**Compact pneumatic rotary table, 180 degrees**

**Who needs it and why**
- Builders of small assembly machines turn grippers and nests half a turn and back. They have compressed air at the station and little room.

**What it must do**
- Swing 180°; each end adjustable by 5° either way with hand tools, and readable to 2° by eye.
- Torque: 0.69 N m at 0.5 MPa, 0.97 N m at 0.7 MPa.
- 90° in 0.07 s (1,290°/s) with 3.2e-5 kg m² on the table, or in 0.3 s with 5.8e-4 kg m². The ends absorb 0.032 J of load energy a stroke.
- Carry 5 kg, or 3 kg hanging from the table: 50 N radial, 60 N push, 30 N pull, 0.9 N m tilt.
- No rotary play between the table and its end stop.

**Conditions**
- Unlubricated air, 0.15 to 0.7 MPa, proof 1.05 MPa; 5 to 60 °C; indoor dust; any attitude. The host supplies valve and throttles.

**Size and mass**
- At most 90 mm along the axis and 55 mm square; 65 mm in one direction over adjusters. At most 400 g.

**Must fit**
- Host: M5 bolts from the side, 37 mm apart, or into either end on a 39 mm square; 45 mm front pilot; 4 mm dowel.
- Load: four M4 on a 36 mm circle, 26 mm H9 bore, 43.5 mm h9 rim, 3 mm pin.
- Air: two M5 ports on one side.
- Optional switch unit behind: 6 mm f7 shaft with a flat, 14 mm register, three M3 on a 36 mm circle.

**Business**
- 3,000 a year; factory cost at most €90.
- We are a pneumatics maker with machining, grinding, assembly and leak testing. Outside firms supply castings, forgings, extrusions, pressings, sintered parts, plastic and rubber mouldings, heat treatment, coatings and catalogue parts.

The designer's answer:

**Half a turn inside 55 mm**

Two load cases matter: steady air torque and the blow at the end of a stroke. If the load speeds up evenly, it arrives at twice its mean speed. 90° in 0.07 s is 22.4 rad/s mean, so 45 rad/s at the stop, and ½ × 3.2e-5 × 45² = 0.032 J. The slow, heavy case gives the same energy. I take the peak stop force as 2,000 N, an estimate still to be tested.

A rack and pinion is the first candidate. With a 6 mm pinion radius, 190° needs 20 mm of stroke. A 26 mm rack, two 8 mm pistons, the stroke and two 6 mm end caps come to 74 mm across the axis. A 4 mm radius still needs about 61 mm before any adjuster, and the gear adds cost. A vane on the shaft has no gear and fits round the axis. Two vanes would double the torque, but two stoppers leave each less than 180°. So it is one vane and one stopper.

The chamber is 28 mm in bore and 20 mm long, round a 10 mm hub. At 0.5 MPa the air gives 0.5 × 20 × (14² − 5²)/2 = 855 N mm. The hub's wider ends and the rounded corners take 17, and I estimate that seal drag leaves 82.5 per cent: 0.69 N m, or 0.97 N m at 0.7 MPa.

Ninety degrees sweeps 2.7 cm³. In 0.07 s that is 38 cm³/s, or 12 m/s through a 2 mm drilling. Each M5 port has such a drilling, leading to a notch beside the stopper. There are no cables, and the hoses end at the ports.

**Where the stop blow goes**

If the stop acted on the vane, the load's blow would pass through the joint between table and shaft. At 9.5 mm from the axis, 2,000 N is 19 N m. A clamped flat on an 8 mm shaft end holds about 2,000 N × 2.6 mm = 5 N m, so it would slip. I therefore put a steel lever between shaft and table and let its finger meet the stop screws. The blow runs from table to lever to screw, and the clamp sees the air torque and the light shaft's own inertia.

Table and lever share two pressed 4 mm dowels on a 14 mm circle. Each takes 19,000/14 = 1,360 N, a little over 100 MPa on the aluminium, with no help from screw friction. That path has no rotary play.

The stop screws are M5 × 30, with about 11 mm of full thread in the block. A millimetre of travel outward, or 0.7 mm inward, gives the 5° trim. Shock absorbers would add cost and bulk, so I accept hard stops, to be proved by test.

Three bought ball bearings carry the rotor. The stop acts 6.7 mm from the centre of a 6000 and 14.5 mm from that of a 6804 under the table. They take 1,370 and 630 N, rising to 1,450 or 760 N with rated side load and tilt, depending on their direction; for uneven sharing through bearing play I allow the 6804 1,000 N. Their static ratings are about 1,960 and 2,320 N. Air on vane and hub pushes sideways with up to 0.7 × 20 × 19 = 266 N, and an MR106 behind the chamber takes about 147 N of it, against 220 N.

Three bearings on one shaft can fight each other. Only the 6804 locates the rotor endways. The shaft slides in the 6000, and the lever is clamped to it last. Both front seats are bored in one chucking.

**Metal, and what the cost allows**

The two bodies hold about 64 cm³ of metal: some 172 g in aluminium, 500 g in steel. Steel breaks the mass limit, so both are 6061-T6. The front body is sawn from an extrusion that brings its 48 mm section and face reliefs with it, then turned, milled and drilled. The round rear body is turned and milled. The chamber is ground, hard anodised and polished for the seals.

The shaft has a blade on one side only, reaching 12 mm from the axis. Cutting it from bar wastes most of the bar, so it is investment cast in 420 stainless, then turned, hardened and ground. The lever is turned and milled C45 with a hardened finger; its retainer is milled C45. The ring collar over the table bearing is turned free-cutting steel. The table is turned 6061-T6, with M4 threads, register bore and rim for the load. The stopper has a nearly constant wedge section, which suits injection moulding in glass-filled PBT.

**Keeping air on its own side**

Loose lip seals on a vane leave leaks at their corners. I mould nitrile over blade and hub in one piece, with two tapered lips round the vane's edge. Each is squeezed 0.3 mm. The hub rubber widens to 13 mm at each end and presses on the flat end walls. A moulded nitrile frame round the stopper closes the fixed side.

The chamber must split for assembly. Each half has a 0.4 mm lead-in at its mouth, so the seals can enter uncut. That would leave a leak past the vane, so lips and frame are moulded to follow it. O-rings seal the shaft at both ends and the body joint. At proof pressure the joint is pushed apart by 1.05 × π/4 × 31.3² = 808 N, or 269 N on each of three M3.5 screws. A stamped stainless ring backs the rear shaft O-ring.

A nitrile scraper in the ring collar wipes the table's hub, inside the circle of holes through the table, so dust falling through them meets the lip before the bearing.

**Closing it up**

1. Press the 6000 into the front body.
2. Fit O-rings, back-up ring and rear bearing to the rubber-covered shaft. Lay the stopper, with its frame seal, against the hub.
3. Press two 3 mm pins into the rear body and put the joint O-ring on its lip. Slide the stopper down the pins, with the vane beside it, close the front body over them, screw up and leak-test.
4. Build the 6804, scraper, collar, lever and table as a group, pressing the table on with the lever on the anvil, so that no bearing takes that force.
5. Slide the group over the shaft. Drive the four collar screws through holes in the table.
6. Pass the retainer and its screws through an 18 × 5 mm window in the port face, tighten them and push in a rubber cap.
7. Fit and set the stop screws, then lock their nuts.

Table holes and window line up with their screws 85° from mid-swing, which even the shortest setting just reaches. In service the table group comes off the same way. A worn vane seal means a new shaft, the price of a bonded seal.

**Against the brief**

- Swing: met, 180° nominal, 170 to 190° by hex key and spanner. Scale: met, 2° ticks 0.77 mm apart with a zero at each end of the swing.
- Torque: 0.69 and 0.97 N m calculated, with no margin; to be tested, since seal drag is an estimate. If it is higher, the chamber must be longer.
- Speed, inertia and stop energy: to be tested. The rotor's own inertia, about 1.3e-5 kg m², adds ½ × 1.3e-5 × 45² = 0.013 J at top speed. There is no cushion, so the host's throttles must be set correctly.
- 5 kg, radial, thrust and tilt loads: static strength isn't shown. With the rotor's 0.013 J the stop force nears 2,000 × √(0.045/0.032) = 2,370 N, and with side load and tilt the 6000 sees 1,700 N against 1,960 N; the air pushes the other way. The stop's stiffness must first be worked out; bearing life to be tested. At 50 N the tilt limit puts the load's centre at most 0.9/50 = 18 mm beyond the table face. In any attitude, 5 kg stays within the radial and push ratings, and 3 kg hanging within the pull rating. What is swung must also keep to the inertia limits, which at 5 kg mean a radius of gyration under 11 mm.
- No rotary play: met by the dowels, pressed 0.01 mm tight, while air holds the lever on its stop; their grip after repeated blows is to be tested. There is no brake.
- Air range, dry running, temperature and dust: to be tested. Proof: to be tested; at mid-swing the rear bearing then sees 221 N, over its 220 N rating. It must be larger, unless the buyer, still to be asked, allows proof only against a stop, at under 180 N.
- Size: met, 80.5 mm long (limit 90), 48 mm square (55), 57.5 mm over the stop screws at their outer setting (65).
- Mass: met at 355 g against 400 g, to be confirmed by weighing.
- Host, load, port and switch-unit interfaces: met. M5 at 37 mm and on a 39 mm square, 45 mm pilot, 4.02 mm dowel hole; M4 on 36 mm, 26.03 mm bore, 43.47 mm rim, 3.02 mm slot; two M5 ports; 5.98 mm flatted shaft, 14 mm register, three M3 on 36 mm.
- Cost: not costed; quotes at 3,000 a year must be set against €90. The gearless layout, extruded block, cast shaft, moulded stopper, plain stop screws and catalogue bearings serve it.

The weak spot is alignment. I estimate that bearing play absorbs only about 0.03 mm of offset at the rear bearing, so the pilot between the bodies must be held closely. Its drawn 0.02 mm clearance uses 0.01 mm; the bores' runout must be toleranced within the rest.

design.py (build123d, millimetres) builds the pieces and their assembly, and ends with product, the parts list, where each made piece names the folder of its shop programs. Its other words: bodies: what moves as one, the first standing still; joins: how the copies of a body hold; joints: a tree, each at 0 in the pose drawn; after: joints that move first; holds_by: the pair that keeps a setting, or hand, or load; stops: copies that meet at the end of a range; order: each copy with the way it comes from, and how far; show: about six seconds of the product at work; stands: false if it is held, hung or bolted down; mounted: what a wall, door or bench holds; in_place: wound, tied or threaded where it sits; carries: the load of its use; yearly: how many are made in a year; spec: the ratings, loads, sizes and flows of such a product; drives: what moves each axis; tools: tool points with their payload.

FILE: design.py
"""Pneumatic rotary table: single vane, 180 degrees, side ports.

Every piece on the swing axis has that axis as its Z, pointing to the table.
In the fixed pieces the ports face -X; in the turning pieces the vane points to +X.
"""
import math
from collections import namedtuple

from build123d import *


# A hole: finished diameter and depth, drill diameter and depth, diameter of the chamfered mouth, pitch if tapped, drill point
drill_point = 140
HoleSize = namedtuple("HoleSize", "d depth drill drilled mouth pitch point", defaults=[0, drill_point])
edge_break = 0.3
fine_edge = ("C", 0.2)
edge = ("C", edge_break)
lead_in = ("C", 0.5)

# Swing and ratings
swing = 180
pose = 85  # from mid-swing
trim = 5  # each end, each way
rated_mpa, top_mpa, proof_mpa = 0.5, 0.7, 1.05
efficiency = 0.825  # estimated: the greased seals drag with about 0.14 N m
radial_n, push_n, pull_n, tilt_nm = 50, 60, 30, 0.9
# The stops are rated 0.032 J a stroke, so top speed and top inertia exclude each other: the host's meter-out throttles set
# the time for 90 degrees, from 0.07 s (1290 deg/s) with 3.2e-5 kg m2 to 0.3 s with 5.8e-4 kg m2
stop_shock_n = 2000  # estimated peak on a stop screw at that energy

# Block and neck
block_w = 48
block_len = 28.5
block_chamfer = 2
relief_w, relief_depth, relief_slope = 26, 0.5, 0.8  # relief and dowel hole repeat on the underside and the back
collar_d, collar_len = 46.5, 3.5
pilot_d, pilot_len = 45, 4.5
neck_d, neck_len = 44, 8.5
mount_pitch, mount_z = 37, 10.5
corner_pitch = 39
dowel_z = 22.5
port_pitch, port_z = 11, 4.7
stop_pitch, stop_z = 19, 17
window_len, window_w, window_z = 18, 5, 24.5  # passes the retainer, its screws and the driver
index_len = 3
half_w = block_w / 2
neck_end = block_len + neck_len

# Vane housing
housing_d, housing_exposed = 42, 18.5
housing_sunk = 2  # pilot depth in the collar
boss_d, boss_len = 14, 1.5
screw_circle, body_screw_len = 36, 22
pocket_w, pocket_depth, pocket_count, pocket_bevel = 7.5, 4.5, 6, 0.6
slip = 0.02  # clearance of a pilot or a pin, on its diameter
tight = 0.01  # interference of a pressed bearing ring or pin
joint_z = housing_sunk - collar_len

# Body joint
joint_ring_d, joint_cord = 29.5, 1
joint_lip_d, joint_recess_d, joint_recess_depth = 29.8, 31.3, 1.5
joint_lip = joint_recess_depth + 0.04  # it seats before the joint face does, so that the bore has no gap under the vane
split_z = joint_z + joint_recess_depth
rear_z = split_z - joint_lip

# Chamber: ground, hard anodised and polished to Ra 0.2, like the gland bores
bore_d, chamber_len, chamber_corner = 28, 20, 1.5
chamber_z = -7
flare, flare_len = 0.4, 1.2  # lead-in at the mouth of each half; the vane's lips and the stopper seal are moulded to follow it
half_chamber = chamber_len / 2
front_wall_z = chamber_z + half_chamber

# Bearings: bore, inner ring, outer ring's bore, outside, width. The front and the table bearing share the stop shock
shaft_bearing = (6, 7, 8.6, 10, 3)  # MR106, behind the chamber
front_bearing = (10, 15.1, 22.6, 26, 8)  # 6000: takes 1370 N, static rating 1960 N
table_bearing = (20, 23.8, 29.5, 32, 7)  # 6804: takes up to 1000 N with the side load, static rating 2320 N; it locates the rotor
shaft_d, _, seat_shoulder_d, seat_d, seat_len = shaft_bearing
front_shaft_d, _, front_shoulder_d, front_seat_d, _ = front_bearing
lever_journal_d, _, cavity_d, neck_seat_d, neck_seat_len = table_bearing
front_seat_z, neck_seat_z = 6.3, 28
shaft_hole_d, seat_relief = 6.4, 0.2
journal_d = shaft_d + tight / 2  # k5
front_journal_d = front_shaft_d - tight / 2  # h5: it slides in its bearing, so that the seals centre the vane between the end walls
end_float = 0.1  # between the shaft's shoulder and the lever, until the lever is clamped

# Shaft glands
gland_ring_d, gland_cord = 7.5, 1.5
gland_depth, gland_len = 1.25, 1.9
gland_bore = 10.2  # as coated, it lets the rear bearing and the front journal through
gland_d = gland_bore - 2 * gland_depth
backup_od, backup_id, backup_t = 10, 7.9, 0.5  # at the rear; at the front the journal backs the O-ring
gland_end = half_chamber + gland_len
journal_start = gland_end + backup_t
journal_end = journal_start + seat_len

# Vane shaft
tail_len, tail_flat_len, tail_flat_depth = 9.5, 6.5, 0.8
shaft_end_d = shaft_d - 0.02
centre_d, centre_angle = 1.6, 60
nose_d, nose_z, nose_flat_len, nose_flat_depth, nose_root = 8, 31, 9.5, 1, 0.4
core_d, flange_d, flange_len = 8, 9.8, 0.5  # steel hub inside the rubber
blade_t, blade_inset, blade_key_d, blade_key_pitch = 2.2, 2, 3, 8  # steel blade inside the rubber
vane_t, vane_gap = 4, 0.4
lip_pitch, lip_squeeze = 2.2, 0.3
lip_land, lip_root = 0.3, 1.3  # 70 Shore A; the sloped flanks keep a lip upright against the air and the wall's drag
hub_d = 10  # over the rubber
skirt_d, skirt_bore, skirt_len = 13, 10.9, 2.5  # the sleeve widens at each end, to seal on the flat wall outside the gland's chamfer

# Stopper
free_swing = 270
stopper_gap, stopper_hub_gap, stopper_draft = 0.15, 0.3, 0.6
stopper_half_w, stopper_crest, stopper_heel = 6, 1.2, 3.7
groove_w, groove_depth = 2, 1.8
groove_stock = 0.25  # on floor and walls as moulded: the groove is milled, so that no parting line crosses the seal
frame_t, frame_squeeze, frame_grip = 1.4, 0.3, 0.15
stopper_pin_d, stopper_pin_len = 3, 25  # each runs through a reamed hole in the stopper and rests in both end walls
stopper_core_d = 2.5  # those holes as moulded
stopper_pins = [(-9.7, -3.4), (-9.7, 3.4)]
air_x, air_pitch, air_z = -11.4, 12, 4.4  # each air way starts on its port's flat floor, 0.5 clear of the wall
air_notch_d, air_notch_depth, air_notch_pitch = 2.5, 5.3, 12.8  # and ends in a notch of the front wall, beside the stopper

# Stop lever and retainer
cavity_z = 14.1
lever_z, drum_d, abutment_d = 14.8, 27, 23
finger_w, finger_len, finger_root = 5, 5.7, 2.7
lever_hub_d, quench_r = 12, 0.5
clamp_pitch, clamp_gap = 13, 0.3
clamp_angle = 180 - (swing / 2 - trim)  # from the vane: the clamp faces the window at the end of the shortest swing
retainer_len, retainer_w, retainer_t = window_len - 0.4, window_w - 0.4, 5

# Ring collar and scraper
ring_z = neck_seat_z + neck_seat_len
ring_floor_z = ring_z - 0.25  # an outer ring of the least ISO 492 width, 0.12 under, still stands proud and is clamped
hub_z = ring_z + 0.05  # the table seats on the lever; its hub only shuts the inner ring in
lever_len = hub_z - lever_z
ring_recess_d = 41.5
ring_od, ring_id, ring_t = 41.3, 28, 2
rebate_d, rebate_depth = 29, 1.4
scraper_h, scraper_squeeze = 1.2, 0.18
scraper_lip_w, scraper_lip_len, scraper_rise, scraper_flex = 0.7, 1.7, 0.6, 0.15  # a slanted lip that bends, for little drag

# Table
table_d, table_t, table_gap = 44, 10, 0.5
rim_d, rim_len = 43.5 - 0.03, 3.5  # register for the load, in the middle of h9
register_d, register_depth = 26 + 0.03, 3  # register for the load, in the middle of H9
well_d, well_depth = 24, 7.2
load_circle, table_screw_circle = 36, 14
slot_w, slot_len, slot_depth, slot_angle = 3 + slip, 4.5, 3, 202.5  # H9, for an ISO 2338 pin of 3
head_groove_w, head_groove_depth = 6, 1.4  # in the underside, over the button screws
# Two dowels, pressed into lever and table, carry the stop torque of 19 N m without play: 105 MPa on the table even with slack screws
table_pin_d, table_pin_len = 4, 10
tick_step, tick_span, tick_short, tick_long, tick_depth = 2, 60, 1.8, 2.8, 0.12
mark_angle, mark_z, mark_size = 45, 2.3, 1
zero_mark_z = 3.6
table_z = neck_end + table_gap

# Rubber cap, stop screws
cap_len, cap_w, cap_t, cap_corner, cap_edge = 19.5, 6, 1, 2.3, 0.5
plug_len, plug_squeeze = 3, 0.15
stop_screw_len, stop_tip_d, nut_af, nut_h = 30, 3.8, 8, 4

# Holes
mount_hole = HoleSize(5.5, block_w, 5.5, block_w, 6)  # clearance for M5
corner_rear = HoleSize(5, 7, 4.2, block_len, 5.4, 0.8)  # M5 mounting thread
corner_front = HoleSize(5, 10, 4.2, block_len, 5.4, 0.8)  # M5 mounting thread
dowel_hole = HoleSize(4 + slip, 4.5, 3.8, 5.2, 4.3)  # H9, for an ISO 2338 pin of 4
port_hole = HoleSize(5, 5, 4.2, 7.5, 5.2, 0.8, 180)  # M5 x 0.8 air port; its flat floor is the air way's spot face
air_hole = HoleSize(2, half_w + air_x, 2, half_w + air_x, 2, point=180)
stop_hole = HoleSize(5, 17.5, 4.2, 17.5, 5.2, 0.8)  # tapped right through the cavity's slanting wall, so that the screw runs free
body_thread = HoleSize(3.5, 7, 2.9, 8.2, 3.7, 0.6)
body_clearance = HoleSize(3.8, 17, 3.8, 17, 3.8)
switch_thread = HoleSize(3, 6, 2.5, 7.5, 3.3, 0.5)  # M3 for the switch unit
stopper_pin_hole = HoleSize(stopper_pin_d - tight, 3.2, 2.85, 3.8, 3.6, point=180)  # press fit
stopper_pin_socket = HoleSize(stopper_pin_d + slip, 1.8, 2.85, 2.3, 3.6, point=180)
ring_thread = HoleSize(2.5, 5, 2.05, 6.4, 2.7, 0.45)
ring_clearance = HoleSize(2.9, ring_t, 2.9, ring_t, 2.9)
lever_thread = HoleSize(4, 5.9, 3.3, 7, 4.4, 0.7, 180)
lever_pin_hole = HoleSize(table_pin_d - tight, 6, 3.8, 6.7, 4.6, point=180)  # press fit
clamp_thread = HoleSize(2.5, 5.5, 2.05, 6.5, 2.9, 0.45)
clamp_clearance = HoleSize(2.7, retainer_t + 0.5, 2.7, retainer_t + 0.5, 3)
load_thread = HoleSize(4, 6.5, 3.3, 7.7, 4.3, 0.7, 180)  # M4 for the load: blind, so that no screw reaches the fixed pieces
access_hole = HoleSize(5.5, table_t + 0.3, 5.5, table_t + 0.3, 5.8)
table_clearance = HoleSize(4.5, 5.8, 4.5, 5.8, 4.5)
table_pin_socket = HoleSize(table_pin_d - tight, 3.9, 3.8, 4.4, 4.6, point=180)  # press fit


def polar(r, angle):
    return (r * math.cos(math.radians(angle)), r * math.sin(math.radians(angle)))


def bolt_circle(d, count, start=0):
    return [polar(d / 2, start + k * 360 / count) for k in range(count)]


def pair(pitch):
    return (-pitch / 2, pitch / 2)


corners = [(x, y) for x in pair(corner_pitch) for y in pair(corner_pitch)]
body_screws = bolt_circle(screw_circle, 3)
switch_screws = bolt_circle(screw_circle, 3, 60)
access_angle = 45
ring_screws = bolt_circle(load_circle, 4, access_angle - trim)  # under the table's access holes while the clamp faces the window
table_screws = bolt_circle(table_screw_circle, 4)
table_pins = bolt_circle(table_screw_circle, 2, 45)
load_screws = bolt_circle(load_circle, 4)
access_holes = bolt_circle(load_circle, 4, access_angle)
ticks = [(zero + a, tick_short if a % 10 else tick_long) for zero in pair(swing) for a in range(-tick_span, tick_span + 1, tick_step)]
marks = [zero + a for zero in pair(swing) for a in (-mark_angle, mark_angle)]
pocket_lip_x = math.sqrt(housing_d ** 2 - pocket_w ** 2) / 2 - pocket_bevel
pocket_mouth = [(pocket_lip_x + run, pocket_w / 2 + run) for run in (0, 2)]  # the bevel where a pocket's wall meets the rim

# The extruded section of the block: three relieved faces, and the plain port face
block_corner = [(half_w, half_w - block_chamfer), (half_w - block_chamfer, half_w)]
block_octagon = [point for x, y in block_corner for point in ((x, y), (-y, x), (-x, -y), (y, -x))]
block_octagon.sort(key=lambda point: math.atan2(point[1], point[0]))
block_relief = [(half_w, -relief_w / 2 - relief_slope), (half_w - relief_depth, -relief_w / 2),
                (half_w - relief_depth, relief_w / 2), (half_w, relief_w / 2 + relief_slope)]
block_section = [*block_relief, *block_corner,
                 *[(-y, x) for x, y in block_relief + block_corner],
                 *[(-x, -y) for x, y in block_corner],
                 *[(y, -x) for x, y in block_relief + block_corner]]

# Turned outlines: (radius, z), with ("C", size) for a chamfer or ("R", size) for a fillet at that corner.
# Front body, from the block's rear face
front_collar = [(collar_d / 2, -collar_len, edge), (collar_d / 2, 0)]
front_joint = [(housing_d / 2, -collar_len, edge), (housing_d / 2, joint_z), (joint_recess_d / 2, joint_z, edge), (joint_recess_d / 2, split_z)]
front_chamber = [(bore_d / 2 + flare, split_z), (bore_d / 2, split_z + flare_len), (bore_d / 2, front_wall_z, ("R", chamber_corner))]
front_gland = [(gland_bore / 2, front_wall_z, edge), (gland_bore / 2, front_seat_z - seat_relief)]
front_cavity = [(ring_recess_d / 2, neck_end, edge), (ring_recess_d / 2, ring_floor_z), (neck_seat_d / 2, ring_floor_z, edge), (neck_seat_d / 2, neck_seat_z),
                (cavity_d / 2, neck_seat_z), (cavity_d / 2, cavity_z), ((front_seat_d - tight) / 2, cavity_z, lead_in), ((front_seat_d - tight) / 2, front_seat_z),
                (front_shoulder_d / 2, front_seat_z), (front_shoulder_d / 2, front_seat_z - seat_relief)]
front_neck = [(neck_d / 2, neck_end, fine_edge), (neck_d / 2, block_len + pilot_len), (pilot_d / 2, block_len + pilot_len, fine_edge), (pilot_d / 2, block_len)]

# Rear body, from its joint face
rear_len = housing_exposed + housing_sunk
rear_chamber_z = chamber_z - rear_z
rear_wall_z = rear_chamber_z - half_chamber
rear_lip = [(joint_lip_d / 2, joint_lip), (joint_lip_d / 2, 0), ((housing_d - slip) / 2, 0, edge)]
rear_back = [(boss_d / 2, -rear_len - boss_len, edge), (boss_d / 2, -rear_len), ((housing_d - slip) / 2, -rear_len, lead_in)]
rear_chamber = [(bore_d / 2 + flare, joint_lip), (bore_d / 2, joint_lip - flare_len), (bore_d / 2, rear_wall_z, ("R", chamber_corner))]
rear_gland = [(gland_bore / 2, rear_wall_z, edge), (gland_bore / 2, rear_chamber_z - gland_end),
              (seat_d / 2, rear_chamber_z - journal_start), (seat_d / 2, rear_chamber_z - journal_end)]
rear_shoulder = [(seat_shoulder_d / 2, rear_chamber_z - journal_end), (seat_shoulder_d / 2, rear_chamber_z - journal_end - seat_relief),
                 (shaft_hole_d / 2, rear_chamber_z - journal_end - seat_relief)]

# Vane shaft, from the middle of the chamber
shaft_tail = rear_chamber_z + rear_len + boss_len + tail_len
shaft_nose = nose_z - chamber_z
shaft_shoulder = lever_z - end_float - chamber_z
tail_outline = [(shaft_end_d / 2, -shaft_tail, edge), (shaft_end_d / 2, -journal_end - 0.4), (journal_d / 2, -journal_end - 0.2), (journal_d / 2, -journal_start),
                (gland_d / 2, -journal_start, ("C", 0.4)), (gland_d / 2, -half_chamber)]
nose_outline = [((nose_d - tight) / 2, shaft_nose, lead_in), ((nose_d - tight) / 2, shaft_shoulder, ("R", nose_root)), (front_journal_d / 2, shaft_shoulder, edge),
                (front_journal_d / 2, gland_end), (gland_d / 2, gland_end), (gland_d / 2, half_chamber)]
core_end = [(core_d / 2, half_chamber - skirt_len), (flange_d / 2, half_chamber - flange_len), (flange_d / 2, half_chamber), (0, half_chamber)]
sleeve_end = [(hub_d / 2, half_chamber - skirt_len), (skirt_d / 2, half_chamber), (skirt_d / 2, half_chamber + lip_squeeze),
              (skirt_bore / 2, half_chamber + lip_squeeze), (flange_d / 2, half_chamber), (0, half_chamber)]
lip_section = [(-vane_gap, -lip_root / 2), (lip_squeeze, -lip_land / 2), (lip_squeeze, lip_land / 2), (-vane_gap, lip_root / 2)]  # (beyond the chamber's walls, across the vane)

# Stop lever, from its lower end
lever_shoulder_z = neck_seat_z - lever_z
lever_outside = [((lever_journal_d + tight) / 2, lever_len, edge), ((lever_journal_d + tight) / 2, lever_shoulder_z), (abutment_d / 2, lever_shoulder_z),
                 (abutment_d / 2, lever_shoulder_z - seat_relief), (drum_d / 2, lever_shoulder_z - seat_relief), (drum_d / 2, 0)]
nose_flat_r = nose_d / 2 - nose_flat_depth
clamp_floor_r = nose_flat_r - clamp_gap
clamp_z = window_z - lever_z

# Ring collar, from the face that bears on the bearing
ring_inside = [(rebate_d / 2, 0, fine_edge), (rebate_d / 2, rebate_depth), (ring_id / 2, rebate_depth), (ring_id / 2, ring_t)]
ring_outside = [(ring_od / 2, 0, lead_in), (ring_od / 2, ring_t)]

# Table, from its underside
table_seat_z = hub_z - table_z
table_hub = [(abutment_d / 2, table_seat_z, lead_in), (abutment_d / 2, 0), (table_d / 2, 0, fine_edge)]
table_rim = [(rim_d / 2, table_t, edge), (rim_d / 2, table_t - rim_len), (table_d / 2, table_t - rim_len)]
table_well = [(register_d / 2, table_t, edge), (register_d / 2, table_t - register_depth),
              (well_d / 2, table_t - register_depth), (well_d / 2, table_t - well_depth)]

scraper_od = rebate_d + 2 * scraper_squeeze
scraper_root, scraper_tip, scraper_top = abutment_d / 2 + scraper_lip_len, abutment_d / 2 - scraper_flex, scraper_h + scraper_rise
scraper_bore = [(scraper_tip + 0.2, scraper_top), (scraper_tip, scraper_top - 0.5), (scraper_root, 0)]
scraper_section = [(scraper_od / 2, 0), (scraper_od / 2, scraper_h), (scraper_root - 0.2, scraper_h), (scraper_tip + scraper_lip_w, scraper_top), *scraper_bore]


def half_section(outline):
    """The sketch of a turned outline, in the XZ plane."""
    with BuildSketch(Plane.XZ) as section:
        with BuildLine():
            Polyline(*[corner[:2] for corner in outline], close=True)
        make_face()
        for r, z, (kind, size) in [corner for corner in outline if len(corner) == 3]:
            corner = section.vertices().sort_by_distance((r, z, 0))[0]
            if kind == "C":
                chamfer(corner, size)
            else:
                fillet(corner, size)
    return section.sketch


def cutter(size):
    """The room that a hole takes, from its mouth at the origin toward -Z."""
    point = size.drill / 2 / math.tan(math.radians(size.point / 2))
    outline = [(0, 0), (size.mouth / 2, 0), (size.d / 2, (size.d - size.mouth) / 2), (size.d / 2, -size.depth),
               (size.drill / 2, -size.depth), (size.drill / 2, -size.drilled), (0, -size.drilled - point)]
    with BuildPart() as hole:
        revolve(half_section(list(dict.fromkeys(outline))), Axis.Z)
    return hole.part


def facing(angle, distance):
    """A plane beside the axis that looks outward: its x runs across the axis and its y along it."""
    return Plane((*polar(distance, angle), 0), x_dir=(*polar(1, angle + 90), 0), z_dir=(*polar(1, angle), 0))


def chamber_outline(inner, grow, flared=True):
    """The chamber's half section from a radius outward, grown or shrunk on its three walls."""
    r, z, corner = bore_d / 2 + grow, half_chamber + grow, ("R", max(chamber_corner + grow, 0.8))
    split = split_z - chamber_z
    mouths = [(r, split - flare_len), (r + flare, split), (r, split + flare_len)] if flared else []
    return [(inner, -z), (r, -z, corner), *mouths, (r, z, corner), (inner, z)]


def both_ends(end):
    """Half an outline, joined to its mirror image across the first axis."""
    return [*[(r, -z) for r, z in end[::-1]], *end]


def vee(radius):
    """The section of an engraved line on a rim, at +X."""
    return [(radius - tick_depth, 0), (radius + tick_depth, -2 * tick_depth), (radius + tick_depth, 2 * tick_depth)]


def make_front_body():
    with BuildPart() as body:
        with BuildSketch():
            Polygon(*block_octagon, align=None)
        extrude(amount=block_len)
        chamfer(body.faces().filter_by(Axis.Z).edges(), edge_break)
        with BuildSketch():
            Polygon(*block_section, align=None)
        extrude(amount=block_len, mode=Mode.INTERSECT)
        revolve(half_section([(0, -collar_len), *front_collar, (0, 0)]), Axis.Z)
        revolve(half_section([(0, neck_end), *front_neck, (0, block_len)]), Axis.Z)
        inside = [(0, -collar_len - 1), (housing_d / 2 + 1, -collar_len - 1), (housing_d / 2 + 1, -collar_len), *front_joint, *front_chamber, *front_gland,
                  *front_cavity[::-1], (neck_d / 2, neck_end), (neck_d / 2, neck_end + 1), (0, neck_end + 1)]
        revolve(half_section(inside), Axis.Z, mode=Mode.SUBTRACT)
        # Port face
        with Locations(facing(180, half_w)):
            with Locations(*[(x, port_z) for x in pair(port_pitch)]):
                add(cutter(port_hole), mode=Mode.SUBTRACT)
            with Locations(*[(x, air_z) for x in pair(air_pitch)]):
                add(cutter(air_hole), mode=Mode.SUBTRACT)
            with Locations(*[(x, stop_z) for x in pair(stop_pitch)]):
                add(cutter(stop_hole), mode=Mode.SUBTRACT)
        with BuildSketch(facing(180, half_w)):
            with Locations((0, window_z)):
                SlotOverall(window_len, window_w)
        extrude(amount=-half_w, mode=Mode.SUBTRACT)
        with BuildSketch(Plane.XY.offset(split_z)):
            with Locations(*[(air_x, y) for y in pair(air_notch_pitch)]):
                Circle(air_notch_d / 2)
        extrude(amount=air_notch_depth, mode=Mode.SUBTRACT)
        # Mounting from three directions
        with Locations(*[facing(angle, half_w) for angle in (0, 90, 180, 270)]):
            with Locations(*[(x, mount_z) for x in pair(mount_pitch)]):
                add(cutter(mount_hole), mode=Mode.SUBTRACT)
        with Locations(*[facing(angle, half_w - relief_depth) for angle in (0, 90, 270)]):
            with Locations((0, dowel_z)):
                add(cutter(dowel_hole), mode=Mode.SUBTRACT)
        with Locations(*[(x, y, block_len) for x, y in corners]):
            add(cutter(corner_front), mode=Mode.SUBTRACT)
        with Locations(*corners):
            add(cutter(corner_rear), rotation=(180, 0, 0), mode=Mode.SUBTRACT)
        # Body screws, stopper pins, ring collar screws
        with Locations(*[(x, y, joint_z) for x, y in body_screws]):
            add(cutter(body_thread), rotation=(180, 0, 0), mode=Mode.SUBTRACT)
        with Locations(*[(x, y, front_wall_z) for x, y in stopper_pins]):
            add(cutter(stopper_pin_socket), rotation=(180, 0, 0), mode=Mode.SUBTRACT)
        with Locations(*[(x, y, ring_floor_z) for x, y in ring_screws]):
            add(cutter(ring_thread), mode=Mode.SUBTRACT)
        # Index line that the table's scale is read against
        with BuildSketch(Plane.XY.offset(neck_end)):
            Polygon(*vee(neck_d / 2), align=None, rotation=180)
        extrude(amount=-index_len, mode=Mode.SUBTRACT)
    return body.part


def make_rear_body():
    with BuildPart() as body:
        revolve(half_section([*rear_lip, *rear_back[::-1], (shaft_hole_d / 2, -rear_len - boss_len),
                              *rear_shoulder[::-1], *rear_gland[::-1], *rear_chamber[::-1]]), Axis.Z)
        with BuildSketch(Plane.XY.offset(-rear_len)):
            with PolarLocations(screw_circle / 2 + pocket_w / 2, pocket_count):
                SlotCenterToCenter(pocket_w, pocket_w)
            with PolarLocations(0, pocket_count):
                Polygon(*both_ends(pocket_mouth[::-1]), align=None)
        extrude(amount=pocket_depth, mode=Mode.SUBTRACT)
        with BuildSketch(Plane.XY.offset(-rear_len)):
            with PolarLocations(screw_circle / 2 + pocket_w / 2, pocket_count):
                SlotCenterToCenter(pocket_w, pocket_w + 2 * edge_break)
        extrude(amount=2 * edge_break, taper=45, mode=Mode.SUBTRACT)
        with Locations((0, 0, pocket_depth - rear_len)):
            with Locations(*body_screws):
                add(cutter(body_clearance), rotation=(180, 0, 0), mode=Mode.SUBTRACT)
            with Locations(*switch_screws):
                add(cutter(switch_thread), rotation=(180, 0, 0), mode=Mode.SUBTRACT)
        with Locations(*[(x, y, rear_wall_z) for x, y in stopper_pins]):
            add(cutter(stopper_pin_hole), mode=Mode.SUBTRACT)
    return body.part


def vane_core():
    """The steel hub and blade that the rubber is bonded to, as cast."""
    with BuildPart() as core:
        extrude(half_section(chamber_outline(0, -blade_inset, flared=False)), amount=blade_t / 2, both=True)
        with BuildSketch(Plane.XZ):
            with Locations(*[((core_d + bore_d) / 4 - blade_inset / 2, z) for z in pair(blade_key_pitch)]):
                Circle(blade_key_d / 2)
        extrude(amount=blade_t, both=True, mode=Mode.SUBTRACT)
        revolve(half_section(both_ends(core_end)), Axis.Z)
    return core.part


def make_vane_shaft(centres=True):
    centre_depth = centre_d / 2 / math.tan(math.radians(centre_angle / 2))
    with BuildPart() as shaft:
        add(vane_core())
        for outline, way in ((nose_outline, 1), (tail_outline, -1)):
            end = outline[0][1]
            tip = [(0, end - way * centre_depth), (centre_d / 2, end)] if centres else [(0, end)]
            revolve(half_section([*tip, *outline, (0, way * half_chamber)]), Axis.Z)
        with Locations((shaft_d / 2 - tail_flat_depth, 0, -shaft_tail)):
            Box(shaft_d, shaft_d, tail_flat_len, align=(Align.MIN, Align.CENTER, Align.MIN), mode=Mode.SUBTRACT)
        with BuildSketch(facing(clamp_angle, nose_flat_r)):
            with Locations((0, shaft_nose)):
                Rectangle(nose_d, 2 * nose_flat_len)
        extrude(amount=nose_d, mode=Mode.SUBTRACT)
    return shaft.part


def vane_seal_outside():
    """A skirted sleeve on the hub and a skin on the blade, with two tapered lips that press on the bore and both end walls."""
    with BuildPart() as rubber:
        revolve(half_section(both_ends(sleeve_end)), Axis.Z)
        extrude(half_section(chamber_outline(0, -vane_gap)), amount=vane_t / 2, both=True)
        for y in pair(lip_pitch):
            loft([half_section(chamber_outline((skirt_bore + skirt_d) / 4, grow)).moved(Pos(0, y + across, 0)) for grow, across in lip_section], ruled=True)
    return rubber.part


def make_vane_seal():
    with BuildPart() as seal:
        add(vane_seal_outside())
        add(make_vane_shaft(), mode=Mode.SUBTRACT)
    return seal.part


def stopper_land(depth=groove_depth):
    """The section of the stopper inside its seal groove."""
    with BuildSketch() as land:
        with Locations(((hub_d + bore_d) / 4, 0)):
            RectangleRounded((bore_d - hub_d) / 2 - 2 * depth, chamber_len - 2 * depth, chamber_corner)
    return land.sketch


def make_stopper(machined=True):
    """A wedge at +X whose flanks lie flat on the vane at the ends of its free swing."""
    cored_w, cored_depth = groove_w - 2 * groove_stock, groove_depth - groove_stock
    flank = math.radians(180 - free_swing / 2)
    apex = vane_t / 2 / math.sin(flank)
    shoulder = apex + stopper_half_w / math.tan(flank)
    side = [(shoulder, stopper_half_w), (shoulder + stopper_crest, stopper_half_w), (bore_d / 2, stopper_heel)]
    with BuildPart() as stopper:
        with BuildSketch():
            Polygon((apex, 0), *[(x, -y) for x, y in side], *side[::-1], align=None)
            Circle(bore_d / 2 - stopper_gap, mode=Mode.INTERSECT)
            Circle(hub_d / 2 + stopper_hub_gap, mode=Mode.SUBTRACT)
            with Locations((hub_d / 2, 0), (bore_d / 2, 0)):
                Rectangle(2 * cored_depth, cored_w, mode=Mode.SUBTRACT)
            with Locations(*[(-x, y) for x, y in stopper_pins]):
                Circle(stopper_core_d / 2, mode=Mode.SUBTRACT)
        extrude(amount=half_chamber - stopper_gap, taper=stopper_draft)
        chamfer(stopper.edges().group_by(Axis.Z)[-1].group_by(Axis.X)[-1], 0.7 * chamber_corner)
        with BuildSketch(Plane.XZ):
            with Locations((0, half_chamber)):
                Rectangle(2 * bore_d, 3 * groove_depth)
            add(stopper_land(cored_depth), mode=Mode.SUBTRACT)
        extrude(amount=cored_w / 2, both=True, mode=Mode.SUBTRACT)
        with Locations((0, 0, half_chamber - skirt_len)):
            Cone(hub_d / 2 + stopper_hub_gap, skirt_d / 2 + stopper_hub_gap, skirt_len, align=(Align.CENTER, Align.CENTER, Align.MIN), mode=Mode.SUBTRACT)
        mirror(about=Plane.XY)
        if machined:
            with BuildSketch(Plane.XZ):
                Rectangle(2 * bore_d, 2 * chamber_len)
                add(stopper_land(), mode=Mode.SUBTRACT)
            extrude(amount=groove_w / 2, both=True, mode=Mode.SUBTRACT)
            with Locations(*[(-x, y) for x, y in stopper_pins]):
                Hole(stopper_pin_socket.d / 2)
    return stopper.part


def make_stopper_seal():
    along_hub = [(hub_d / 2 - frame_squeeze, z) for z in pair(chamber_len - 2 * skirt_len)[::-1]]
    with BuildPart() as seal:
        extrude(half_section([*chamber_outline((skirt_d - frame_squeeze) / 2, frame_squeeze), *along_hub]), amount=frame_t / 2, both=True)
        chamfer(seal.faces().filter_by(Axis.Y).edges(), frame_squeeze + 0.05)
        extrude(Plane.XZ * stopper_land(groove_depth + frame_grip), amount=frame_t, both=True, mode=Mode.SUBTRACT)
    return seal.part


def make_backup_ring():
    with BuildPart() as ring:
        with BuildSketch():
            Circle(backup_od / 2)
            Circle(backup_id / 2, mode=Mode.SUBTRACT)
        extrude(amount=backup_t)
    return ring.part


def finger_surround():
    """What is milled from the drum to leave the hub and its finger."""
    with BuildPart() as kept:
        with BuildSketch() as finger:
            Circle(lever_hub_d / 2)
            Rectangle(drum_d / 2 + 2, finger_w, align=(Align.MIN, Align.CENTER))
            fillet(finger.vertices().filter_by_position(Axis.X, 1, lever_hub_d / 2), finger_root)
        extrude(amount=finger_len)
        with Locations((0, 0, finger_len)):
            Cylinder(drum_d, 1, align=(Align.CENTER, Align.CENTER, Align.MIN))
        fillet(kept.faces().filter_by(Axis.Z).sort_by(Axis.Z)[1].inner_wires()[0].edges(), quench_r)
    with BuildPart() as room:
        Cylinder(drum_d - 1, finger_len, align=(Align.CENTER, Align.CENTER, Align.MIN))
        add(kept.part, mode=Mode.SUBTRACT)
    return room.part


def make_stop_lever():
    surround = finger_surround()
    with BuildPart() as lever:
        revolve(half_section([*lever_outside, (nose_d / 2, 0, lead_in), (nose_d / 2, lever_len)]), Axis.Z)
        add(surround, mode=Mode.SUBTRACT)
        with BuildSketch(facing(clamp_angle, clamp_floor_r)):
            with Locations((0, clamp_z)):
                SlotOverall(window_len, window_w)
        extrude(amount=drum_d, mode=Mode.SUBTRACT)
        with Locations(facing(clamp_angle, clamp_floor_r)):
            with Locations(*[(x, clamp_z) for x in pair(clamp_pitch)]):
                add(cutter(clamp_thread), mode=Mode.SUBTRACT)
        with Locations((0, 0, lever_len)):
            with Locations(*table_screws):
                add(cutter(lever_thread), mode=Mode.SUBTRACT)
            with Locations(*table_pins):
                add(cutter(lever_pin_hole), mode=Mode.SUBTRACT)
    return lever.part


def make_lever_retainer():
    with BuildPart() as retainer:
        with BuildSketch():
            SlotOverall(retainer_len, retainer_w)
        extrude(amount=retainer_t)
        chamfer(retainer.edges().group_by(Axis.Z)[0], lead_in[1])
        with Locations(*[(x, 0, retainer_t) for x in pair(clamp_pitch)]):
            add(cutter(clamp_clearance), mode=Mode.SUBTRACT)
    return retainer.part


def make_ring_collar():
    with BuildPart() as ring:
        revolve(half_section([*ring_outside, *ring_inside[::-1]]), Axis.Z)
        with Locations(*ring_screws):
            Hole(ring_clearance.d / 2)
    return ring.part


def make_scraper():
    with BuildPart() as scraper:
        revolve(half_section(scraper_section), Axis.Z)
    return scraper.part


def ring_mark():
    """An engraved circle, in a face at z = 0."""
    with BuildPart() as ring:
        revolve(half_section([(mark_size / 2 + across, up) for up, across in vee(0)]), Axis.Z)
    return ring.part


def make_table():
    with BuildPart() as table:
        revolve(half_section([(0, table_seat_z), *table_hub, *table_rim[::-1], *table_well, (0, table_t - well_depth)]), Axis.Z)
        # Load face
        with Locations((0, 0, table_t)):
            with Locations(*load_screws):
                add(cutter(load_thread), mode=Mode.SUBTRACT)
            with Locations(*access_holes):
                add(cutter(access_hole), mode=Mode.SUBTRACT)
        with BuildSketch(Plane.XY.offset(table_t)):
            with PolarLocations(load_circle / 2, 1, slot_angle):
                SlotOverall(slot_len, slot_w)
        extrude(amount=-slot_depth, mode=Mode.SUBTRACT)
        # Floor of the well
        with Locations((0, 0, table_t - well_depth)):
            with Locations(*table_screws):
                add(cutter(table_clearance), mode=Mode.SUBTRACT)
        # Underside
        with Locations(*[(x, y, table_seat_z) for x, y in table_pins]):
            add(cutter(table_pin_socket), rotation=(180, 0, 0), mode=Mode.SUBTRACT)
        with BuildSketch():
            Circle((load_circle + head_groove_w) / 2)
            Circle((load_circle - head_groove_w) / 2, mode=Mode.SUBTRACT)
        extrude(amount=head_groove_depth, mode=Mode.SUBTRACT)
        # Two scales, with a ring at the middle tick and a triangle where a 90 degree swing would end
        for length in (tick_short, tick_long):
            with BuildSketch():
                with Locations(*[Rot(0, 0, angle) for angle, tick in ticks if tick == length]):
                    Polygon(*vee(table_d / 2), align=None)
            extrude(amount=length, mode=Mode.SUBTRACT)
        with BuildSketch(*[facing(angle, table_d / 2 - tick_depth) for angle in marks]):
            Polygon((0, mark_z), (mark_size / 2, mark_z + mark_size), (-mark_size / 2, mark_z + mark_size), align=None)
        extrude(amount=1, mode=Mode.SUBTRACT)
        with Locations(*[facing(zero, table_d / 2) for zero in pair(swing)]):
            with Locations((0, zero_mark_z)):
                add(ring_mark(), mode=Mode.SUBTRACT)
    return table.part


def make_rubber_cap():
    with BuildPart() as cap:
        with BuildSketch():
            RectangleRounded(cap_len, cap_w, cap_corner)
        extrude(amount=cap_t)
        fillet(cap.edges().group_by(Axis.Z)[-1], cap_edge)
        with BuildSketch():
            SlotOverall(window_len + 2 * plug_squeeze, window_w + 2 * plug_squeeze)
        extrude(amount=-plug_len)
        chamfer(cap.edges().group_by(Axis.Z)[0], 0.6)
    return cap.part


# Standard parts

def make_bearing_ring(inside, outside, width):
    with BuildPart() as ring:
        with BuildSketch():
            Circle(outside / 2)
            Circle(inside / 2, mode=Mode.SUBTRACT)
        extrude(amount=width)
        chamfer(ring.edges().filter_by(GeomType.CIRCLE), 0.15)
    return ring.part


def make_inner_ring(sizes):
    bore, land, _, _, width = sizes
    return make_bearing_ring(bore, land, width)


def make_outer_ring(sizes):
    """With the balls and both shields, which lie back from its faces."""
    _, land, recess, outside, width = sizes
    with BuildPart() as ring:
        add(make_bearing_ring(recess, outside, width))
        with BuildSketch(Plane.XY.offset(0.2)):
            Circle(recess / 2)
            Circle(land / 2 + 0.03, mode=Mode.SUBTRACT)
        extrude(amount=width - 0.4)
    return ring.part


def make_o_ring(bore, cord):
    with BuildPart() as ring:
        Torus((bore + cord) / 2, cord / 2)
    return ring.part


def make_pin(d, length):
    with BuildPart() as pin:
        Cylinder(d / 2, length, align=(Align.CENTER, Align.CENTER, Align.MIN))
        chamfer(pin.edges().filter_by(GeomType.CIRCLE), d / 10)
    return pin.part


def make_socket_screw(d, length, head, key, socket_depth):
    """head: its outline from the shank to the rim of the top face."""
    top = head[-1][1]
    with BuildPart() as screw:
        revolve(half_section([(0, -length), (d / 2, -length, ("C", 0.12 * d)), *head, (0, top)]), Axis.Z)
        with BuildSketch(Plane.XY.offset(top)):
            RegularPolygon(key / 2, 6, major_radius=False)
        extrude(amount=-socket_depth, mode=Mode.SUBTRACT)
        revolve(half_section([(0, top), (0.6 * key, top), (0, top - 0.6 * key)]), Axis.Z, mode=Mode.SUBTRACT)
    return screw.part


def make_cap_screw(d, length):
    head_d, key = {2.5: (4.5, 2), 3.5: (6, 2.5), 4: (7, 3)}[d]
    return make_socket_screw(d, length, [(d / 2, 0), (head_d / 2, 0), (head_d / 2, d, ("C", d / 10))], key, 0.55 * d)


def make_button_screw():
    return make_socket_screw(2.5, 6, [(1.25, 0), (2.35, 0), (2.35, 0.7, ("R", 0.8)), (1, 1.35)], 1.5, 0.9)


def make_stop_screw():
    return make_socket_screw(stop_hole.d, stop_screw_len, [(stop_hole.d / 2, 0, lead_in)], 2.5, 3)


def make_lock_nut():
    with BuildPart() as nut:
        with BuildSketch():
            RegularPolygon(nut_af / 2, 6, major_radius=False, rotation=30)
        extrude(amount=nut_h)
        face_r, cone_r = nut_af / 2 - 0.1, nut_af / 2 + 0.9
        revolve(half_section([(stop_hole.d / 2, 0, lead_in), (face_r, 0), (cone_r, 0.6), (cone_r, nut_h - 0.6), (face_r, nut_h), (stop_hole.d / 2, nut_h, lead_in)]),
                Axis.Z, mode=Mode.INTERSECT)
    return nut.part

if __name__ == "__main__":
    fixed = Plane((0, 0, half_w), x_dir=(0, 1, 0), z_dir=(1, 0, 0)).location
    turning = fixed * Rot(0, 0, pose)
    chamber = Pos(0, 0, chamber_z)
    rear_end = chamber * Rot(180, 0, 0)
    port_face = fixed * facing(180, half_w).location
    shaft_flat = turning * facing(clamp_angle, nose_flat_r).location * Pos(0, window_z)
    stopper_pin_z = -half_chamber - stopper_pin_hole.depth
    stop_screw_proud = stop_screw_len + finger_w / 2 - half_w

    shaft_o_ring = make_o_ring(gland_ring_d, gland_cord)
    stopper_pin, table_pin = make_pin(stopper_pin_d, stopper_pin_len), make_pin(table_pin_d, table_pin_len)
    body_screw, table_screw, retainer_screw = make_cap_screw(body_thread.d, body_screw_len), make_cap_screw(4, 10), make_cap_screw(2.5, 10)
    button_screw, stop_screw, lock_nut = make_button_screw(), make_stop_screw(), make_lock_nut()

    assembly = Compound(children=[
        fixed * make_front_body(),  # Front body-1
        fixed * Pos(0, 0, rear_z) * make_rear_body(),  # Rear body-1
        fixed * Pos(0, 0, rear_z + joint_lip / 2) * make_o_ring(joint_ring_d, joint_cord),  # Body O-ring-1
        *[fixed * Pos(x, y, rear_z - rear_len + pocket_depth) * Rot(180, 0, 0) * body_screw for x, y in body_screws],  # Body screw
        fixed * chamber * Rot(0, 0, 180) * make_stopper(),  # Stopper-1
        fixed * chamber * Rot(0, 0, 180) * make_stopper_seal(),  # Stopper seal-1
        *[fixed * chamber * Pos(x, y, stopper_pin_z) * stopper_pin for x, y in stopper_pins],  # Stopper pin
        turning * chamber * make_vane_shaft(),  # Vane shaft-1
        turning * chamber * make_vane_seal(),  # Vane seal-1
        *[fixed * end * Pos(0, 0, gland_end - gland_cord / 2) * shaft_o_ring for end in (chamber, rear_end)],  # Shaft O-ring
        fixed * rear_end * Pos(0, 0, gland_end) * make_backup_ring(),  # Back-up ring-1
        turning * rear_end * Pos(0, 0, journal_start) * make_inner_ring(shaft_bearing),  # Shaft bearing inner-1
        fixed * rear_end * Pos(0, 0, journal_start) * make_outer_ring(shaft_bearing),  # Shaft bearing outer-1
        turning * Pos(0, 0, front_seat_z) * make_inner_ring(front_bearing),  # Front bearing inner-1
        fixed * Pos(0, 0, front_seat_z) * make_outer_ring(front_bearing),  # Front bearing outer-1
        turning * Pos(0, 0, lever_z) * make_stop_lever(),  # Stop lever-1
        shaft_flat * make_lever_retainer(),  # Lever retainer-1
        *[shaft_flat * Pos(x, 0, retainer_t) * retainer_screw for x in pair(clamp_pitch)],  # Retainer screw
        turning * Pos(0, 0, neck_seat_z) * make_inner_ring(table_bearing),  # Table bearing inner-1
        fixed * Pos(0, 0, neck_seat_z) * make_outer_ring(table_bearing),  # Table bearing outer-1
        fixed * Pos(0, 0, ring_z) * make_ring_collar(),  # Ring collar-1
        fixed * Pos(0, 0, ring_z + rebate_depth - scraper_h) * make_scraper(),  # Scraper-1
        *[fixed * Pos(x, y, ring_z + ring_t) * button_screw for x, y in ring_screws],  # Button screw
        turning * Pos(0, 0, table_z) * make_table(),  # Table-1
        *[turning * Pos(x, y, hub_z - lever_pin_hole.depth) * table_pin for x, y in table_pins],  # Table pin
        *[turning * Pos(x, y, table_z + table_t - well_depth) * table_screw for x, y in table_screws],  # Table screw
        *[port_face * Pos(x, stop_z, stop_screw_proud) * stop_screw for x in pair(stop_pitch)],  # Stop screw
        *[port_face * Pos(x, stop_z) * lock_nut for x in pair(stop_pitch)],  # Lock nut
        port_face * Pos(0, window_z) * make_rubber_cap(),  # Rubber cap-1
    ])


def copies(name, count):
    return [f"{name}-{k + 1}" for k in range(count)]


def torque(mpa):
    """N m at the table: the air on the vane, less what the skirts and the rounded corners take from its area."""
    skirts = skirt_len * (skirt_d - hub_d) / 2 * (2 * hub_d + skirt_d) / 6
    rounded = 2 * (1 - math.pi / 4) * chamber_corner ** 2 * bore_d / 2
    return round(efficiency * mpa * (chamber_len * (bore_d ** 2 - hub_d ** 2) / 8 - skirts - rounded) / 1000, 2)


table_side, rear_side, port_side = [1, 0, 0], [-1, 0, 0], [0, -1, 0]
stop_heights = {1: half_w + stop_pitch / 2, 2: half_w - stop_pitch / 2}
# Screwed in, a stop screw meets the finger with the inner edge of its tip; screwed out, with the outer edge
turn_in, turn_out = [round(360 * (stop_pitch / 2 + r) * math.tan(math.radians(trim)) / stop_hole.pitch) for r in pair(stop_tip_d)]
nut_turn = 360
table_face = [table_z + table_t, 0, half_w]
aluminium = {"material": "aluminium 6061-T6", "finish": "anodised aluminium"}
nitrile = {"material": "rubber NBR", "finish": "black rubber"}
mr106 = {"bought": "ball bearing MR106ZZ 6x10x3", "material": "bearing steel 100Cr6", "finish": "steel"}
b6000 = {**mr106, "bought": "ball bearing 6000ZZ 10x26x8"}
b6804 = {**mr106, "bought": "ball bearing 6804ZZ 20x32x7"}

product = {
    "name": "Pneumatic rotary table, single vane, 180 degrees",
    "yearly": 3000,
    "pieces": {
        "Front body": {"folder": "front_body", **aluminium,
                       "threads": [{"male": False, "d": stop_hole.d, "pitch": stop_hole.pitch, "from": [-half_w, y, stop_z], "to": [stop_hole.depth - half_w, y, stop_z]}
                                   for y in pair(stop_pitch)]},
        "Rear body": {"folder": "rear_body", **aluminium},
        "Table": {"folder": "table", **aluminium},
        "Vane shaft": {"folder": "vane_shaft", "material": "stainless steel 420", "finish": "stainless steel"},
        "Vane seal": {"folder": "vane_seal", **nitrile},
        "Stopper": {"folder": "stopper", "material": "PBT-GF30", "finish": "white plastic"},
        "Stopper seal": {"folder": "stopper_seal", **nitrile},
        "Back-up ring": {"folder": "backup_ring", "material": "stainless steel 304", "finish": "stainless steel"},
        "Stop lever": {"folder": "stop_lever", "material": "steel C45", "finish": "nickel"},
        "Lever retainer": {"folder": "lever_retainer", "material": "steel C45", "finish": "zinc steel"},
        "Ring collar": {"folder": "ring_collar", "material": "free-cutting steel 11SMnPb30", "finish": "zinc steel"},
        "Scraper": {"folder": "scraper", **nitrile},
        "Rubber cap": {"folder": "rubber_cap", "material": "rubber NBR", "finish": "#77777b rubber"},
        "Shaft bearing inner": {**mr106, "grams": 0.2},
        "Shaft bearing outer": {**mr106, "grams": 0.5},
        "Front bearing inner": {**b6000, "grams": 5},
        "Front bearing outer": {**b6000, "grams": 14},
        "Table bearing inner": {**b6804, "grams": 6},
        "Table bearing outer": {**b6804, "grams": 12},
        "Shaft O-ring": {"bought": "ORING 7.5x1.5", "material": "rubber NBR"},
        "Body O-ring": {"bought": "ORING 29.5x1", "material": "rubber NBR"},
        "Stopper pin": {"bought": "ISO2338 3x25"},
        "Table pin": {"bought": "ISO2338 4x10"},
        "Body screw": {"bought": "socket cap screw M3.5x22", "material": "stainless steel 304", "finish": "stainless steel", "grams": 2,
                       "threads": [{"male": True, "d": body_thread.d, "pitch": body_thread.pitch, "from": [0, 0, 0], "to": [0, 0, -body_screw_len]}]},
        "Table screw": {"bought": "ISO4762 M4x10", "finish": "stainless steel"},
        "Retainer screw": {"bought": "ISO4762 M2.5x10", "finish": "stainless steel"},
        "Button screw": {"bought": "ISO7380 M2.5x6", "finish": "nickel"},
        "Stop screw": {"bought": "ISO4026 M5x30", "finish": "nickel"},
        "Lock nut": {"bought": "hexagon nut DIN 934 M5", "material": "stainless steel 304", "finish": "stainless steel", "grams": 1.2,
                     "threads": [{"male": False, "d": stop_hole.d, "pitch": stop_hole.pitch, "from": [0, 0, 0], "to": [0, 0, nut_h]}]},
    },
    "bodies": {
        "housing": ["Front body-1", "Rear body-1"],
        "rotor": ["Vane shaft-1", "Vane seal-1", "Stop lever-1", "Lever retainer-1", "Table-1", "Table bearing inner-1", "Front bearing inner-1",
                  "Shaft bearing inner-1", *copies("Table pin", 2), *copies("Retainer screw", 2), *copies("Table screw", 4)],
        **{f"stop screw {k}": [f"Stop screw-{k}"] for k in stop_heights},
        **{f"lock nut {k}": [f"Lock nut-{k}"] for k in stop_heights},
    },
    "joins": [
        ["Vane seal-1", "Vane shaft-1", "overmould"],
        ["Shaft bearing inner-1", "Vane shaft-1", "press"],
        ["Front bearing outer-1", "Front body-1", "press"],
        *[[pin, "Rear body-1", "press"] for pin in copies("Stopper pin", 2)],
        ["Table bearing inner-1", "Stop lever-1", "press"],
        *[[pin, piece, "press"] for pin in copies("Table pin", 2) for piece in ("Stop lever-1", "Table-1")],
        ["Scraper-1", "Ring collar-1", "press"],
        ["Rubber cap-1", "Front body-1", "press"],
    ],
    "joints": [
        # 180 degrees with the stop screws as drawn; their two joints set it from 170 to 190
        {"name": "swing", "type": "hinge", "on": "housing", "moves": "rotor", "at": [0, 0, half_w], "axis": table_side,
         "range": [-swing / 2 - pose, swing / 2 - pose]},
        # Each end of the swing is set by hand: slacken the nut, turn the screw, lock the nut on the block.
        # The ranges are those of the setting; nothing keeps screw or nut from being run right off
        *[{"name": f"end stop {k}", "type": "screw", "on": "housing", "moves": f"stop screw {k}", "at": [stop_z, -half_w, z], "axis": port_side,
           "pitch": stop_hole.pitch, "range": [-turn_in, turn_out], "after": {f"lock {k}": nut_turn}, "holds_by": [f"Lock nut-{k}", "Front body-1"]}
          for k, z in stop_heights.items()],
        *[{"name": f"lock {k}", "type": "screw", "on": f"stop screw {k}", "moves": f"lock nut {k}", "at": [stop_z, -half_w, z], "axis": port_side,
           "pitch": stop_hole.pitch, "range": [0, nut_turn]} for k, z in stop_heights.items()],
    ],
    "stops": [
        {"joint": "swing", "at": swing / 2 - pose, "between": ["Stop lever-1", "Stop screw-1"]},
        {"joint": "swing", "at": -swing / 2 - pose, "between": ["Stop lever-1", "Stop screw-2"]},
    ],
    # Air only, 0.15 to 0.7 MPa from the host's 5/2 valve: port A (upper) turns the table clockwise as seen on its face, port B back. No electrics.
    "drives": [{"joint": "swing", "by": ["Rear body-1", "Vane shaft-1"], "rated": torque(rated_mpa), "peak": torque(top_mpa), "speed": 1290, "brake": False}],
    # The payload is the weight that the bearings are rated for (hanging, 3 kg); what is swung must also keep to the inertia limits of the stops
    "tools": [{"on": "Table-1", "at": table_face, "payload_kg": radial_n / 10}],
    # Seals and chamber are greased. Screws go in with medium thread locker: body 1.2, retainer 0.5, button 0.15 and table 2.2 N m
    "order": [
        {"put": ["Front body-1"]},
        {"put": ["Front bearing inner-1", "Front bearing outer-1"], "from": table_side, "travel": 35},
        {"group": "stopper", "steps": [
            {"put": ["Stopper-1"]},
            {"put": ["Stopper seal-1"], "from": [0, 1, 0], "travel": 12}]},  # spread on the fingers of an O-ring gripper and let into its groove
        {"group": "vane", "steps": [
            {"put": ["Vane shaft-1"]},
            {"put": ["Vane seal-1"], "in_place": "poured"},  # compression moulded and cured on the shaft
            {"put": ["Shaft O-ring-1"], "from": table_side, "travel": 30},
            {"put": ["Shaft O-ring-2"], "from": rear_side, "travel": 20},
            {"put": ["Back-up ring-1"], "from": rear_side, "travel": 20},
            {"put": ["Shaft bearing inner-1", "Shaft bearing outer-1"], "from": rear_side, "travel": 20},
            {"put": ["@stopper"], "from": port_side, "travel": 15}]},  # laid against the hub between its skirts, so that no rubber slides on rubber
        {"group": "rear", "steps": [
            {"put": ["Rear body-1"]},
            {"put": copies("Stopper pin", 2), "from": table_side, "travel": 25},
            {"put": ["Body O-ring-1"], "from": table_side, "travel": 10},
            {"put": ["@vane"], "from": table_side, "travel": 42}]},  # the pins take the stopper before the seals reach the lead-in
        {"put": ["@rear"], "from": rear_side, "travel": 40},
        {"put": copies("Body screw", 3), "from": rear_side, "travel": 30},
        {"group": "collar", "steps": [
            {"put": ["Ring collar-1"]},
            {"put": ["Scraper-1"], "from": rear_side, "travel": 6}]},
        {"group": "lever", "steps": [
            {"put": ["Stop lever-1"]},
            {"put": ["Table bearing inner-1", "Table bearing outer-1"], "from": table_side, "travel": 12},
            {"put": copies("Table pin", 2), "from": table_side, "travel": 10},
            {"put": ["@collar"], "from": table_side, "travel": 12},
            {"put": ["Table-1"], "from": table_side, "travel": 15},  # pressed with the lever standing on the anvil, so that no bearing takes the force
            {"put": copies("Table screw", 4), "from": table_side, "travel": 20}]},
        {"put": ["@lever"], "from": table_side, "travel": 30},
        {"put": copies("Button screw", 4), "from": table_side, "travel": 20},  # through the table's access holes, a pin in one of which clocks the collar
        {"put": ["Lever retainer-1"], "from": port_side, "travel": 25},  # through the window, with the shaft held by its rear flat
        {"put": copies("Retainer screw", 2), "from": port_side, "travel": 30},
        {"put": ["Rubber cap-1"], "from": port_side, "travel": 10},
        {"put": copies("Stop screw", 2), "from": port_side, "travel": 26},
        {"put": copies("Lock nut", 2), "from": port_side, "travel": 14},
    ],
    "show": [
        {"move": {"swing": -swing / 2 - pose}, "seconds": 1.5},
        {"move": {"swing": swing / 2 - pose}, "seconds": 1.5},
        {"move": {"swing": -swing / 2 - pose}, "seconds": 0.6},
        {"move": {"swing": swing / 2 - pose}, "seconds": 0.6},
        {"move": {"swing": -swing / 2 - pose}, "seconds": 0.6},
        {"move": {"swing": 0}, "seconds": 1.2},
    ],
    "carries": [{"on": ["Table-1"], "newtons": radial_n}, {"on": ["Table-1"], "newtons": push_n, "way": rear_side}, {"on": ["Table-1"], "newtons": pull_n, "way": table_side}],
    "stands": False,
    "mounted": ["Front body-1"],
    "spec": {
        "grams": 355,
        "size": [shaft_tail - chamber_z + table_z + table_t, None, block_w],
        "mates": [["Front body-1", "M5"], ["Table-1", "M4"], ["Table-1", f"PCD {load_circle}"]],
        "loads": [{"in": "Rear body-1", "bar": 10 * proof_mpa}, {"joint": "swing", "newton_metres": torque(top_mpa)},
                  {"on": "Table-1", "newtons": radial_n, "way": [0, 0, -1], "at": [table_face[0] + 1000 * tilt_nm / radial_n, 0, half_w]},
                  {"on": "Stop screw-1", "newtons": stop_shock_n, "way": port_side, "at": [stop_z, -finger_w / 2, stop_heights[1]]}],
        "work": [{"drive": "swing", "by": "fluid", "out": "swing", "travel": swing, "newtons": 1000 * torque(rated_mpa), "rated": round(1000 * torque(rated_mpa) / efficiency)}],
        # From each port into its side of the vane
        "flows": [{"of": "air", "bar": 10 * top_mpa, "in": [port_z, 1 - half_w, half_w + z], "out": [chamber_z, -port_pitch / 2, half_w + 1.5 * z], "bore": 1.5}
                  for z in pair(port_pitch)],
    },
}
